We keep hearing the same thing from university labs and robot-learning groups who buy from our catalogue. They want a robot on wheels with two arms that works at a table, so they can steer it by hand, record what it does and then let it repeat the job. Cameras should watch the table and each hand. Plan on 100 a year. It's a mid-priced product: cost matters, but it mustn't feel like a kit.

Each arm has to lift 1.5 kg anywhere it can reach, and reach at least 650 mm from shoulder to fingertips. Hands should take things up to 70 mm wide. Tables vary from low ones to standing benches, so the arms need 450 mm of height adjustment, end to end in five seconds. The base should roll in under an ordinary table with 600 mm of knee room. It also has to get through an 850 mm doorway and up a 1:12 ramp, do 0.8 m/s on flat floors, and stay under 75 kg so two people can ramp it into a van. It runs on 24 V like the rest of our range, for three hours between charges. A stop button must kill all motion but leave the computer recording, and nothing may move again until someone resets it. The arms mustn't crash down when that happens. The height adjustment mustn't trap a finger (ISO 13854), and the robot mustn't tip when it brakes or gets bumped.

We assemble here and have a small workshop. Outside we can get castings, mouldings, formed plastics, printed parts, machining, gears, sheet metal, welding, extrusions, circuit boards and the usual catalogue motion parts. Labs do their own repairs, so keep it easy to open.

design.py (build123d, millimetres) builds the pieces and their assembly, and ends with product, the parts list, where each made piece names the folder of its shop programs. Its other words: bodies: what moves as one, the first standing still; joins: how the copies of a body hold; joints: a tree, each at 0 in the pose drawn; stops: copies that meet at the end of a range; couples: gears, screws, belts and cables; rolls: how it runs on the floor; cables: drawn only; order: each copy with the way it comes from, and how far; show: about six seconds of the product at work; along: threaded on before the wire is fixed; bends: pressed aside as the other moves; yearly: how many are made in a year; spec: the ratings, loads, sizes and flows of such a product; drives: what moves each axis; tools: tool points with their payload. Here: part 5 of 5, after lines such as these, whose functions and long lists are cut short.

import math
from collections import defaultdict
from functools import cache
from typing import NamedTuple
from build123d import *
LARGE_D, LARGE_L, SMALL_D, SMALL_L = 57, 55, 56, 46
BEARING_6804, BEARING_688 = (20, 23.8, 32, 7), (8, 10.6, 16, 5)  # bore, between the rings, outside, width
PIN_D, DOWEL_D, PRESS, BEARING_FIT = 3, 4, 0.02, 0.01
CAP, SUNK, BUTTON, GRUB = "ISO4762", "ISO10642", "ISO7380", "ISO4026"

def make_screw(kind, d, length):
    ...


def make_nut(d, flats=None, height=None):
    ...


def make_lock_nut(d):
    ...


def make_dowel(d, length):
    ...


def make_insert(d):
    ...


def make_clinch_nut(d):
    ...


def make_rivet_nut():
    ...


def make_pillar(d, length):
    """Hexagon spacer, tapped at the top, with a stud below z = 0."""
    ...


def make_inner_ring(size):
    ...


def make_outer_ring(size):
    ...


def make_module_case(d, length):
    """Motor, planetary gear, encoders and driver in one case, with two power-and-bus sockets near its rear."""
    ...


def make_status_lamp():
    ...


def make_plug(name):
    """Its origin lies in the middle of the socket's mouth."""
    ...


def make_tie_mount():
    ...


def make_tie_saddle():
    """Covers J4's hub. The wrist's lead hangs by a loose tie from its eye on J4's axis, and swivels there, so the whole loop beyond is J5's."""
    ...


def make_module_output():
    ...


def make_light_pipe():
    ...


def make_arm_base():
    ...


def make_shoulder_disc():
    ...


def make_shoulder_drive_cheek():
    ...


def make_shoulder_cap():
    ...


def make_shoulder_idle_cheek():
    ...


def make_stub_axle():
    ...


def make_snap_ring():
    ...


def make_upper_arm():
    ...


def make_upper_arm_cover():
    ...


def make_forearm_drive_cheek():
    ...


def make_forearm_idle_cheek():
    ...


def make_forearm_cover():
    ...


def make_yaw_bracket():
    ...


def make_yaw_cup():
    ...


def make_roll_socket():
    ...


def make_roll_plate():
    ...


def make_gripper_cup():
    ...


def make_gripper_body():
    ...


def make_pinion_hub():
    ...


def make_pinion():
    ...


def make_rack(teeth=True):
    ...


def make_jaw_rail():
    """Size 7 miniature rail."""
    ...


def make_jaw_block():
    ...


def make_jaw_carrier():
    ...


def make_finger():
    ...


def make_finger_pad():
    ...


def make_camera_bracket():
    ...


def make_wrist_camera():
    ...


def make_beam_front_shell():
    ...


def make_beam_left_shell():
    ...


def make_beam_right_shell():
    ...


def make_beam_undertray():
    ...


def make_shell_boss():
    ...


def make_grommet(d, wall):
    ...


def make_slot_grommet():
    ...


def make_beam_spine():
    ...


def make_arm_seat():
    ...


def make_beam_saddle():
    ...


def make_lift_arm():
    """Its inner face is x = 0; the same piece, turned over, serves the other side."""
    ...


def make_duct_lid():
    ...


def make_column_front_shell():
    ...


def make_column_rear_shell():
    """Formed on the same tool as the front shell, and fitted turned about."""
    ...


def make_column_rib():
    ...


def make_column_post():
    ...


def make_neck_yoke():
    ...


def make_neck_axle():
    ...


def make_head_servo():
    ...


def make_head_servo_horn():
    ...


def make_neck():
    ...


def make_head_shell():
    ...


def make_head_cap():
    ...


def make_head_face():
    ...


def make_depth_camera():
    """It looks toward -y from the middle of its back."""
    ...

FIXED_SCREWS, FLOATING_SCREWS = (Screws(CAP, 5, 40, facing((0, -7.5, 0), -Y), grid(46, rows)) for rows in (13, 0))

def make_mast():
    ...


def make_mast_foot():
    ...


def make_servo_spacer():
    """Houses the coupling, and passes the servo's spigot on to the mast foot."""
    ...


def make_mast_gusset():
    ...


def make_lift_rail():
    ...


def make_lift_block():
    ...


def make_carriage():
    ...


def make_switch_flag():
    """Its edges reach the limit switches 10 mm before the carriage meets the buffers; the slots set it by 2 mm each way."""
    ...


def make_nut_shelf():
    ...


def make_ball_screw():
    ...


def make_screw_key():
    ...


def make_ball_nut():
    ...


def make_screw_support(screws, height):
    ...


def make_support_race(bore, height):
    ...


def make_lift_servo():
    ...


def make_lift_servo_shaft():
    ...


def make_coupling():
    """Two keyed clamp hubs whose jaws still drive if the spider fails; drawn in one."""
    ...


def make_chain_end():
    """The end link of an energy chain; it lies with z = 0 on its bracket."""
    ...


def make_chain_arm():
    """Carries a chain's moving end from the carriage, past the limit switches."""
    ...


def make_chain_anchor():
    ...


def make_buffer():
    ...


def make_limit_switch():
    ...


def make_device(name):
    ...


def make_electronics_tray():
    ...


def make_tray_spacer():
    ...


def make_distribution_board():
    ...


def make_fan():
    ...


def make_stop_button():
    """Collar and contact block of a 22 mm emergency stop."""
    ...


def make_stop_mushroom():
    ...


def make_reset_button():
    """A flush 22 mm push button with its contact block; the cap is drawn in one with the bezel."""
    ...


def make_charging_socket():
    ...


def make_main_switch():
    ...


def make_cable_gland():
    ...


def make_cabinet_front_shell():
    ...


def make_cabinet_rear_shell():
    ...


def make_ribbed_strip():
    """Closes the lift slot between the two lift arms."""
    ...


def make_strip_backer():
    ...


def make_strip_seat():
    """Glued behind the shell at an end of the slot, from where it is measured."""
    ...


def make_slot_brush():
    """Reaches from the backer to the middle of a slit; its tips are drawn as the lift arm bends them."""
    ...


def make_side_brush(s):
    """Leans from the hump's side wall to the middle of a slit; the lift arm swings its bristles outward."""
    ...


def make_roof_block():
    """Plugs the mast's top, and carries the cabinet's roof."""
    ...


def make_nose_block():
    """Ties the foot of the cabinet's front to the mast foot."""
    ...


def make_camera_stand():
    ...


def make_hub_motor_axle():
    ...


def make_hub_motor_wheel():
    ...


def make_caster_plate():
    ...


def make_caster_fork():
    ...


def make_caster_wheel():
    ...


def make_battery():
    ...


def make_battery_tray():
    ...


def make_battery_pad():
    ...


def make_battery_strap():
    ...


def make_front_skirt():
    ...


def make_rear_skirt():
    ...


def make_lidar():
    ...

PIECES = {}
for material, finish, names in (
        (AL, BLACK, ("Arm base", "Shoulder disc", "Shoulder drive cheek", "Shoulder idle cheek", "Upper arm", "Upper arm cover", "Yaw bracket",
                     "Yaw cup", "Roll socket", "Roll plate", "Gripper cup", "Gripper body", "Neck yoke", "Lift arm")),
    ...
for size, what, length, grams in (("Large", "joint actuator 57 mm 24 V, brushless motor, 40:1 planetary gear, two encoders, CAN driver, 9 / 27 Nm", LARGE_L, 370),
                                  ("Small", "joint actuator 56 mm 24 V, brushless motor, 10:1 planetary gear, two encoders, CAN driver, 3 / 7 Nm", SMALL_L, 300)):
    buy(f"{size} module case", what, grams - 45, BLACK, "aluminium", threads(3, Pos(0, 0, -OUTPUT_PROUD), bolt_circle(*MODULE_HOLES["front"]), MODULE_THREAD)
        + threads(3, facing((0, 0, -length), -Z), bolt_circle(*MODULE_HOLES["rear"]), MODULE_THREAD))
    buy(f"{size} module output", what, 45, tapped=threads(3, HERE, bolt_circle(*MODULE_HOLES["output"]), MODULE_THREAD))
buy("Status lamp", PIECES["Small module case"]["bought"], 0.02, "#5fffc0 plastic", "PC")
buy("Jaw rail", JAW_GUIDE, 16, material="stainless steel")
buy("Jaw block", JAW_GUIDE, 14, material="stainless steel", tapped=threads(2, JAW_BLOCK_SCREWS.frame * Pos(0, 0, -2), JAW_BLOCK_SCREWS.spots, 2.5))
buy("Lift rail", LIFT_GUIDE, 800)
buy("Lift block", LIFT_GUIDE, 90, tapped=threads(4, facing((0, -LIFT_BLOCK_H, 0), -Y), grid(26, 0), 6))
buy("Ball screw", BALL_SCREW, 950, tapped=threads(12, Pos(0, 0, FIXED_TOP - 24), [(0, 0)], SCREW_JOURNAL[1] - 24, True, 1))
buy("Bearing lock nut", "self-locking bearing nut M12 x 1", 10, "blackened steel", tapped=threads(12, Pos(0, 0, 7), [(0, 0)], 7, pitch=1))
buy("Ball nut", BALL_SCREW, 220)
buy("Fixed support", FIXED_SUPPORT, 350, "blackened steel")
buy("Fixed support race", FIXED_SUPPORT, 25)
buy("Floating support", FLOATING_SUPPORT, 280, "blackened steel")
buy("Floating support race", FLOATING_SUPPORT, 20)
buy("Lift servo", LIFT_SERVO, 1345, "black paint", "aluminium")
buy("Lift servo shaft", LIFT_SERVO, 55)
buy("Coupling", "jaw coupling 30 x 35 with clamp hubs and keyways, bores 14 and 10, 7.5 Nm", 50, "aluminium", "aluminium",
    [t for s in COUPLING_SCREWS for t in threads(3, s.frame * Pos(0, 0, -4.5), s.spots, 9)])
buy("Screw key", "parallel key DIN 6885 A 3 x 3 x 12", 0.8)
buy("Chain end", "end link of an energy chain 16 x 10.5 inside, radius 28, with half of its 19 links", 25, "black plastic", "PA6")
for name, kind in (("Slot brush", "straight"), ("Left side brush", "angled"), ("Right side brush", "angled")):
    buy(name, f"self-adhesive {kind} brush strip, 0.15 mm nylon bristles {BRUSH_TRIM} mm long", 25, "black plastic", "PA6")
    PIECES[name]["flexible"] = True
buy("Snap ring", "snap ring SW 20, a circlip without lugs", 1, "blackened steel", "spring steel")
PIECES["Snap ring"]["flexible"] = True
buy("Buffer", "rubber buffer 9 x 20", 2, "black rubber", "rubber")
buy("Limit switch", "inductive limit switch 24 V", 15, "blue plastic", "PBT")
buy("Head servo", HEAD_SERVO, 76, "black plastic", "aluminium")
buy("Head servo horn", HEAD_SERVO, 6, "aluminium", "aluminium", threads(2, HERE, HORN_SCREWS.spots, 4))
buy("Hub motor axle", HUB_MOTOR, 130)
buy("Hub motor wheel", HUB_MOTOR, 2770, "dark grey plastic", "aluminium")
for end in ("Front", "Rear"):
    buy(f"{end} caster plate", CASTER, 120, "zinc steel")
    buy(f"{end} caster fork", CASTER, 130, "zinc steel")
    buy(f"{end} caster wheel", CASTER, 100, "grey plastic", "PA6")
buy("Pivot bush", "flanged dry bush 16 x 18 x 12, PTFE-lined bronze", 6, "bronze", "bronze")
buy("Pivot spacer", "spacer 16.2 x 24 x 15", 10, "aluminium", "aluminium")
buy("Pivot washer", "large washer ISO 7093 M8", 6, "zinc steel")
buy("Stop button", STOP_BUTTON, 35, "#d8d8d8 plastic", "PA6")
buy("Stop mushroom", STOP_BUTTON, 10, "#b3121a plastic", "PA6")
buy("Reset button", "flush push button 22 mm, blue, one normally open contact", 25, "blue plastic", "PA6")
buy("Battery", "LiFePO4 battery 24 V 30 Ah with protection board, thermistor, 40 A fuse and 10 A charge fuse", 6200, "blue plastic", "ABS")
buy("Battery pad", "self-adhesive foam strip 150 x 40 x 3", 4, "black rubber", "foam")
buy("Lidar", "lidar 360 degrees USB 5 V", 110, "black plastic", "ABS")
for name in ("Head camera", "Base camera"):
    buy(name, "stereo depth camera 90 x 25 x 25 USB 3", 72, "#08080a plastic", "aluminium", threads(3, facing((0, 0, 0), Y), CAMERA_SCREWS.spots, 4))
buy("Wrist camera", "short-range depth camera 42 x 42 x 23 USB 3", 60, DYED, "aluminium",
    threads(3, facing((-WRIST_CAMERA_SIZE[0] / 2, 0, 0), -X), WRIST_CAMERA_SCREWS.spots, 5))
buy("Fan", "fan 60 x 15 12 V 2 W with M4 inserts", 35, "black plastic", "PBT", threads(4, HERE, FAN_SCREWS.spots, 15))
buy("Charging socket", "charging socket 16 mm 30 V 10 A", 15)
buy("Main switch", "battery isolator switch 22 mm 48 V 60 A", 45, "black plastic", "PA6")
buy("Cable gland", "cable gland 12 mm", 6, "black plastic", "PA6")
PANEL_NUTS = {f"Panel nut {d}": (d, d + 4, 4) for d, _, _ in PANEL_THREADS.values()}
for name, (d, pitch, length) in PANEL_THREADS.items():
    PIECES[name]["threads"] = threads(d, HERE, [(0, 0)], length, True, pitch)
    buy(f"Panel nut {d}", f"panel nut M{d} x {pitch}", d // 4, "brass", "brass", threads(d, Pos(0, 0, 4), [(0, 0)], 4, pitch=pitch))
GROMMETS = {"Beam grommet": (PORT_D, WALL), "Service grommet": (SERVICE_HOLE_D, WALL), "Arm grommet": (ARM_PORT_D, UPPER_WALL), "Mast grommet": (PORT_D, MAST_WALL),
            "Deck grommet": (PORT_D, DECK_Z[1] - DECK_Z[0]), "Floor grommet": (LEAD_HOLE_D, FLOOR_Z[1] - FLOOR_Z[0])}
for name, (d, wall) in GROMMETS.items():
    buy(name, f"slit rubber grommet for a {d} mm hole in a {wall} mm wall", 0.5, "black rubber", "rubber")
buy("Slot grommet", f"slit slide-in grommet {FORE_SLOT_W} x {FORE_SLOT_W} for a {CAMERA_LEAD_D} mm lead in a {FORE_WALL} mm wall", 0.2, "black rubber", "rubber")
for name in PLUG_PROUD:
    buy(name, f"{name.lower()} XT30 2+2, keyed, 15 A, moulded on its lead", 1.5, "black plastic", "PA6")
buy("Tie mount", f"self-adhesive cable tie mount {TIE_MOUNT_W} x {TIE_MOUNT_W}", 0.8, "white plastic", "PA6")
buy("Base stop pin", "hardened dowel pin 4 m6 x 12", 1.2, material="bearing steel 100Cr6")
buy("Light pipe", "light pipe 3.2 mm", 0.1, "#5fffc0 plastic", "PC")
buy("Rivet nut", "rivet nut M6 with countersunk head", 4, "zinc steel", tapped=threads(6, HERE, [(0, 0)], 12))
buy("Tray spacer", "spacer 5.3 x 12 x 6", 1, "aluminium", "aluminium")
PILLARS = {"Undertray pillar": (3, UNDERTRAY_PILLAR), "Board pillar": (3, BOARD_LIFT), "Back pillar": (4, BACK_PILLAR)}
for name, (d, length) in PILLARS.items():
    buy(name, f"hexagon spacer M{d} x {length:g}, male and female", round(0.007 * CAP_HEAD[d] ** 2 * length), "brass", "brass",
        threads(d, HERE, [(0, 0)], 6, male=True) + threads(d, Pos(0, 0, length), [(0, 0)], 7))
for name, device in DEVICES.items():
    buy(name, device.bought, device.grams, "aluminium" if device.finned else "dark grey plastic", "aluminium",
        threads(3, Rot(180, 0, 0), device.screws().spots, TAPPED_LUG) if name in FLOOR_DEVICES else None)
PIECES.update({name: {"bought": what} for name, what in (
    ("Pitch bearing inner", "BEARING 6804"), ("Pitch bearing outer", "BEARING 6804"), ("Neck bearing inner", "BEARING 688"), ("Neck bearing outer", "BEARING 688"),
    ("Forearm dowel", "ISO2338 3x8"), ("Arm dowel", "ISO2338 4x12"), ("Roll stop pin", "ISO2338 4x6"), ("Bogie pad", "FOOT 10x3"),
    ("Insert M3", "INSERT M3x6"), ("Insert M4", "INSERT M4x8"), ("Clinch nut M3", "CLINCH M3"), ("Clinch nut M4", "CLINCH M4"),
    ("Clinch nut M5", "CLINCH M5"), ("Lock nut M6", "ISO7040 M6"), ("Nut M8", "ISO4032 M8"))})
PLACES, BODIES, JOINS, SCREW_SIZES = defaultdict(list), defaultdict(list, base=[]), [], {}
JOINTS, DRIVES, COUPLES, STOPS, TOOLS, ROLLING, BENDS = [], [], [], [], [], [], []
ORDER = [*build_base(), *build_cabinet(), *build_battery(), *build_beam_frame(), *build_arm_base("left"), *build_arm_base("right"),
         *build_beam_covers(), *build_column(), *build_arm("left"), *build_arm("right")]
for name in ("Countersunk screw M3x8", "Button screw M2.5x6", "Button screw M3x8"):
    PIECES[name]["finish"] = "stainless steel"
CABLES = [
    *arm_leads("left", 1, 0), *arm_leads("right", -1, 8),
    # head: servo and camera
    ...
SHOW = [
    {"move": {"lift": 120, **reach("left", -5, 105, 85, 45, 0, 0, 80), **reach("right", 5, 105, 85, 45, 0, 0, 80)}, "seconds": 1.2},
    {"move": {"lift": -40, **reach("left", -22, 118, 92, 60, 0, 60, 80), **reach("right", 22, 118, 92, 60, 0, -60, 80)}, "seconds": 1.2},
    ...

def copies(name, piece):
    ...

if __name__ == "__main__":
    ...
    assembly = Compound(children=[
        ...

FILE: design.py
        *copies("Camera stand", make_camera_stand()),  # Camera stand
        *copies("Base camera", make_depth_camera()),  # Base camera
        *copies("Hub motor axle", make_hub_motor_axle()),  # Hub motor axle
        *copies("Hub motor wheel", make_hub_motor_wheel()),  # Hub motor wheel
        *copies("Front caster plate", make_caster_plate()),  # Front caster plate
        *copies("Front caster fork", make_caster_fork()),  # Front caster fork
        *copies("Front caster wheel", make_caster_wheel()),  # Front caster wheel
        *copies("Rear caster plate", make_caster_plate()),  # Rear caster plate
        *copies("Rear caster fork", make_caster_fork()),  # Rear caster fork
        *copies("Rear caster wheel", make_caster_wheel()),  # Rear caster wheel
        *copies("Lock nut M6", make_lock_nut(6)),  # Lock nut M6
        *copies("Rear skirt", make_rear_skirt()),  # Rear skirt
        *copies("Cable gland", make_cable_gland()),  # Cable gland
        *copies("Panel nut 12", make_nut(*PANEL_NUTS["Panel nut 12"])),  # Panel nut 12
        *copies("Mast foot", make_mast_foot()),  # Mast foot
        *copies("Lift servo", make_lift_servo()),  # Lift servo
        *copies("Lift servo shaft", make_lift_servo_shaft()),  # Lift servo shaft
        *copies("Mast", make_mast()),  # Mast
        *copies("Mast grommet", make_grommet(*GROMMETS["Mast grommet"])),  # Mast grommet
        *copies("Lift rail", make_lift_rail()),  # Lift rail
        *copies("Lift block", make_lift_block()),  # Lift block
        *copies("Mast gusset", make_mast_gusset()),  # Mast gusset
        *copies("Limit switch", make_limit_switch()),  # Limit switch
        *copies("Ball screw", make_ball_screw()),  # Ball screw
        *copies("Ball nut", make_ball_nut()),  # Ball nut
        *copies("Nut shelf", make_nut_shelf()),  # Nut shelf
        *copies("Fixed support", make_screw_support(FIXED_SCREWS, 25)),  # Fixed support
        *copies("Fixed support race", make_support_race(12, 25)),  # Fixed support race
        *copies("Bearing lock nut", make_nut(12, 19, 7)),  # Bearing lock nut
        *copies("Floating support", make_screw_support(FLOATING_SCREWS, 20)),  # Floating support
        *copies("Floating support race", make_support_race(10, 20)),  # Floating support race
        *copies("Coupling", make_coupling()),  # Coupling
        *copies("Screw key", make_screw_key()),  # Screw key
        *copies("Servo spacer", make_servo_spacer()),  # Servo spacer
        *copies("Buffer", make_buffer()),  # Buffer
        *copies("Carriage", make_carriage()),  # Carriage
        *copies("Switch flag", make_switch_flag()),  # Switch flag
        *copies("Lift arm", make_lift_arm()),  # Lift arm
        *copies("Duct lid", make_duct_lid()),  # Duct lid
        *copies("Chain arm", make_chain_arm()),  # Chain arm
        *copies("Chain anchor", make_chain_anchor()),  # Chain anchor
        *copies("Chain end", make_chain_end()),  # Chain end
        *copies("Nose block", make_nose_block()),  # Nose block
        *copies("Insert M4", make_insert(4)),  # Insert M4
        *copies("Roof block", make_roof_block()),  # Roof block
        *copies("Insert M3", make_insert(3)),  # Insert M3
        *copies("Electronics tray", make_electronics_tray()),  # Electronics tray
        *copies("Clinch nut M4", make_clinch_nut(4)),  # Clinch nut M4
        *copies("Computer", make_device("Computer")),  # Computer
        *copies("Network switch", make_device("Network switch")),  # Network switch
        *copies("USB hub", make_device("USB hub")),  # USB hub
        *copies("CAN adapter", make_device("CAN adapter")),  # CAN adapter
        *copies("Converter", make_device("Converter")),  # Converter
        *copies("Safety relay", make_device("Safety relay")),  # Safety relay
        *copies("Lift driver", make_device("Lift driver")),  # Lift driver
        *copies("Contactor", make_device("Contactor")),  # Contactor
        *copies("Brake clamp", make_device("Brake clamp")),  # Brake clamp
        *copies("Board pillar", make_pillar(*PILLARS["Board pillar"])),  # Board pillar
        *copies("Distribution board", make_distribution_board()),  # Distribution board
        *copies("Back pillar", make_pillar(*PILLARS["Back pillar"])),  # Back pillar
        *copies("Tray spacer", make_tray_spacer()),  # Tray spacer
        *copies("Cabinet front shell", make_cabinet_front_shell()),  # Cabinet front shell
        *copies("Ribbed strip", make_ribbed_strip()),  # Ribbed strip
        *copies("Strip backer", make_strip_backer()),  # Strip backer
        *copies("Strip seat", make_strip_seat()),  # Strip seat
        *copies("Slot brush", make_slot_brush()),  # Slot brush
        *copies("Left side brush", make_side_brush(1)),  # Left side brush
        *copies("Right side brush", make_side_brush(-1)),  # Right side brush
        *copies("Stop button", make_stop_button()),  # Stop button
        *copies("Stop mushroom", make_stop_mushroom()),  # Stop mushroom
        *copies("Panel nut 22", make_nut(*PANEL_NUTS["Panel nut 22"])),  # Panel nut 22
        *copies("Cabinet rear shell", make_cabinet_rear_shell()),  # Cabinet rear shell
        *copies("Fan", make_fan()),  # Fan
        *copies("Charging socket", make_charging_socket()),  # Charging socket
        *copies("Panel nut 16", make_nut(*PANEL_NUTS["Panel nut 16"])),  # Panel nut 16
        *copies("Main switch", make_main_switch()),  # Main switch
        *copies("Reset button", make_reset_button()),  # Reset button
        *copies("Battery tray", make_battery_tray()),  # Battery tray
        *copies("Battery", make_battery()),  # Battery
        *copies("Battery strap", make_battery_strap()),  # Battery strap
        *copies("Battery pad", make_battery_pad()),  # Battery pad
        *copies("Front skirt", make_front_skirt()),  # Front skirt
        *copies("Lidar", make_lidar()),  # Lidar
        *copies("Beam spine", make_beam_spine()),  # Beam spine
        *copies("Rivet nut", make_rivet_nut()),  # Rivet nut
        *copies("Arm seat", make_arm_seat()),  # Arm seat
        *copies("Arm dowel", make_dowel(DOWEL_D, 12)),  # Arm dowel
        *copies("Beam saddle", make_beam_saddle()),  # Beam saddle
        *copies("Column post", make_column_post()),  # Column post
        *copies("Undertray pillar", make_pillar(*PILLARS["Undertray pillar"])),  # Undertray pillar
        *copies("Arm base", make_arm_base()),  # Arm base
        *copies("Base stop pin", make_dowel(DOWEL_D, 12)),  # Base stop pin
        *copies("Large module case", make_module_case(LARGE_D, LARGE_L)),  # Large module case
        *copies("Large module output", make_module_output()),  # Large module output
        *copies("Beam front shell", make_beam_front_shell()),  # Beam front shell
        *copies("Shell boss", make_shell_boss()),  # Shell boss
        *copies("Beam left shell", make_beam_left_shell()),  # Beam left shell
        *copies("Beam grommet", make_grommet(*GROMMETS["Beam grommet"])),  # Beam grommet
        *copies("Service grommet", make_grommet(*GROMMETS["Service grommet"])),  # Service grommet
        *copies("Beam right shell", make_beam_right_shell()),  # Beam right shell
        *copies("Beam undertray", make_beam_undertray()),  # Beam undertray
        *copies("Column rib", make_column_rib()),  # Column rib
        *copies("Neck yoke", make_neck_yoke()),  # Neck yoke
        *copies("Neck", make_neck()),  # Neck
        *copies("Head servo", make_head_servo()),  # Head servo
        *copies("Head servo horn", make_head_servo_horn()),  # Head servo horn
        *copies("Neck axle", make_neck_axle()),  # Neck axle
        *copies("Neck bearing inner", make_inner_ring(BEARING_688)),  # Neck bearing inner
        *copies("Neck bearing outer", make_outer_ring(BEARING_688)),  # Neck bearing outer
        *copies("Column front shell", make_column_front_shell()),  # Column front shell
        *copies("Column rear shell", make_column_rear_shell()),  # Column rear shell
        *copies("Head shell", make_head_shell()),  # Head shell
        *copies("Head camera", make_depth_camera()),  # Head camera
        *copies("Head face", make_head_face()),  # Head face
        *copies("Head cap", make_head_cap()),  # Head cap
        *copies("Stub axle", make_stub_axle()),  # Stub axle
        *copies("Shoulder disc", make_shoulder_disc()),  # Shoulder disc
        *copies("Shoulder drive cheek", make_shoulder_drive_cheek()),  # Shoulder drive cheek
        *copies("Upper arm", make_upper_arm()),  # Upper arm
        *copies("Light pipe", make_light_pipe()),  # Light pipe
        *copies("Straight plug", make_plug("Straight plug")),  # Straight plug
        *copies("Angled plug", make_plug("Angled plug")),  # Angled plug
        *copies("Tie mount", make_tie_mount()),  # Tie mount
        *copies("Tie saddle", make_tie_saddle()),  # Tie saddle
        *copies("Arm grommet", make_grommet(*GROMMETS["Arm grommet"])),  # Arm grommet
        *copies("Upper arm cover", make_upper_arm_cover()),  # Upper arm cover
        *copies("Shoulder cap", make_shoulder_cap()),  # Shoulder cap
        *copies("Shoulder idle cheek", make_shoulder_idle_cheek()),  # Shoulder idle cheek
        *copies("Pitch bearing inner", make_inner_ring(BEARING_6804)),  # Pitch bearing inner
        *copies("Pitch bearing outer", make_outer_ring(BEARING_6804)),  # Pitch bearing outer
        *copies("Snap ring", make_snap_ring()),  # Snap ring
        *copies("Forearm drive cheek", make_forearm_drive_cheek()),  # Forearm drive cheek

        *copies("Forearm dowel", make_dowel(PIN_D, 8)),  # Forearm dowel
        *copies("Small module case", make_module_case(SMALL_D, SMALL_L)),  # Small module case
        *copies("Small module output", make_module_output()),  # Small module output
        *copies("Status lamp", make_status_lamp()),  # Status lamp
        *copies("Forearm cover", make_forearm_cover()),  # Forearm cover
        *copies("Forearm idle cheek", make_forearm_idle_cheek()),  # Forearm idle cheek
        *copies("Slot grommet", make_slot_grommet()),  # Slot grommet
        *copies("Roll socket", make_roll_socket()),  # Roll socket
        *copies("Roll plate", make_roll_plate()),  # Roll plate
        *copies("Roll stop pin", make_dowel(DOWEL_D, 6)),  # Roll stop pin
        *copies("Yaw cup", make_yaw_cup()),  # Yaw cup
        *copies("Yaw bracket", make_yaw_bracket()),  # Yaw bracket
        *copies("Gripper cup", make_gripper_cup()),  # Gripper cup
        *copies("Pinion hub", make_pinion_hub()),  # Pinion hub
        *copies("Pinion", make_pinion()),  # Pinion
        *copies("Gripper body", make_gripper_body()),  # Gripper body
        *copies("Jaw block", make_jaw_block()),  # Jaw block
        *copies("Rack", make_rack()),  # Rack
        *copies("Jaw rail", make_jaw_rail()),  # Jaw rail
        *copies("Jaw carrier", make_jaw_carrier()),  # Jaw carrier
        *copies("Finger", make_finger()),  # Finger
        *copies("Finger pad", make_finger_pad()),  # Finger pad
        *copies("Camera bracket", make_camera_bracket()),  # Camera bracket
        *copies("Wrist camera", make_wrist_camera()),  # Wrist camera
        *copies("Button screw M2.5x6", make_screw(BUTTON, 2.5, 6)),  # Button screw M2.5x6
        *copies("Button screw M3x6", make_screw(BUTTON, 3, 6)),  # Button screw M3x6
        *copies("Button screw M3x8", make_screw(BUTTON, 3, 8)),  # Button screw M3x8
        *copies("Button screw M3x10", make_screw(BUTTON, 3, 10)),  # Button screw M3x10
        *copies("Button screw M4x8", make_screw(BUTTON, 4, 8)),  # Button screw M4x8
        *copies("Button screw M4x10", make_screw(BUTTON, 4, 10)),  # Button screw M4x10
        *copies("Cap screw M2x4", make_screw(CAP, 2, 4)),  # Cap screw M2x4
        *copies("Cap screw M2x6", make_screw(CAP, 2, 6)),  # Cap screw M2x6
        *copies("Cap screw M2.5x16", make_screw(CAP, 2.5, 16)),  # Cap screw M2.5x16
        *copies("Cap screw M2.5x40", make_screw(CAP, 2.5, 40)),  # Cap screw M2.5x40
        *copies("Cap screw M3x6", make_screw(CAP, 3, 6)),  # Cap screw M3x6
        *copies("Cap screw M3x8", make_screw(CAP, 3, 8)),  # Cap screw M3x8
        *copies("Cap screw M3x10", make_screw(CAP, 3, 10)),  # Cap screw M3x10
        *copies("Cap screw M3x12", make_screw(CAP, 3, 12)),  # Cap screw M3x12
        *copies("Cap screw M3x16", make_screw(CAP, 3, 16)),  # Cap screw M3x16
        *copies("Cap screw M3x20", make_screw(CAP, 3, 20)),  # Cap screw M3x20
        *copies("Cap screw M4x12", make_screw(CAP, 4, 12)),  # Cap screw M4x12
        *copies("Cap screw M4x16", make_screw(CAP, 4, 16)),  # Cap screw M4x16
        *copies("Cap screw M5x10", make_screw(CAP, 5, 10)),  # Cap screw M5x10
        *copies("Cap screw M5x16", make_screw(CAP, 5, 16)),  # Cap screw M5x16
        *copies("Cap screw M5x20", make_screw(CAP, 5, 20)),  # Cap screw M5x20
        *copies("Cap screw M5x40", make_screw(CAP, 5, 40)),  # Cap screw M5x40
        *copies("Cap screw M6x10", make_screw(CAP, 6, 10)),  # Cap screw M6x10
        *copies("Cap screw M6x12", make_screw(CAP, 6, 12)),  # Cap screw M6x12
        *copies("Cap screw M6x16", make_screw(CAP, 6, 16)),  # Cap screw M6x16
        *copies("Cap screw M6x20", make_screw(CAP, 6, 20)),  # Cap screw M6x20
        *copies("Cap screw M6x25", make_screw(CAP, 6, 25)),  # Cap screw M6x25
        *copies("Cap screw M8x20", make_screw(CAP, 8, 20)),  # Cap screw M8x20
        *copies("Cap screw M8x25", make_screw(CAP, 8, 25)),  # Cap screw M8x25
        *copies("Set screw M8x10", make_screw(GRUB, 8, 10)),  # Set screw M8x10
        *copies("Countersunk screw M3x8", make_screw(SUNK, 3, 8)),  # Countersunk screw M3x8
        *copies("Countersunk screw M3x10", make_screw(SUNK, 3, 10)),  # Countersunk screw M3x10
        *copies("Countersunk screw M3x12", make_screw(SUNK, 3, 12)),  # Countersunk screw M3x12
        *copies("Countersunk screw M5x16", make_screw(SUNK, 5, 16)),  # Countersunk screw M5x16
    ])

product = {
    "name": "Two-arm lift robot",
    "yearly": 100,
    "pieces": PIECES,
    "bodies": BODIES,
    "joins": JOINS,
    "joints": JOINTS,
    "couples": COUPLES,
    "stops": STOPS,
    "bends": BENDS,
    "drives": DRIVES,
    "tools": TOOLS,
    "rolls": {"along": [0, -1, 0], "wheels": ROLLING},
    "cables": CABLES,
    "order": ORDER,
    "show": SHOW,
    "spec": {"grams": 60000, "volts": 24,
             "loads": [{"on": tool["on"], "newtons": 9.81 * tool["payload_kg"], "way": [0, 0, -1], "at": tool["at"]} for tool in TOOLS]},
}
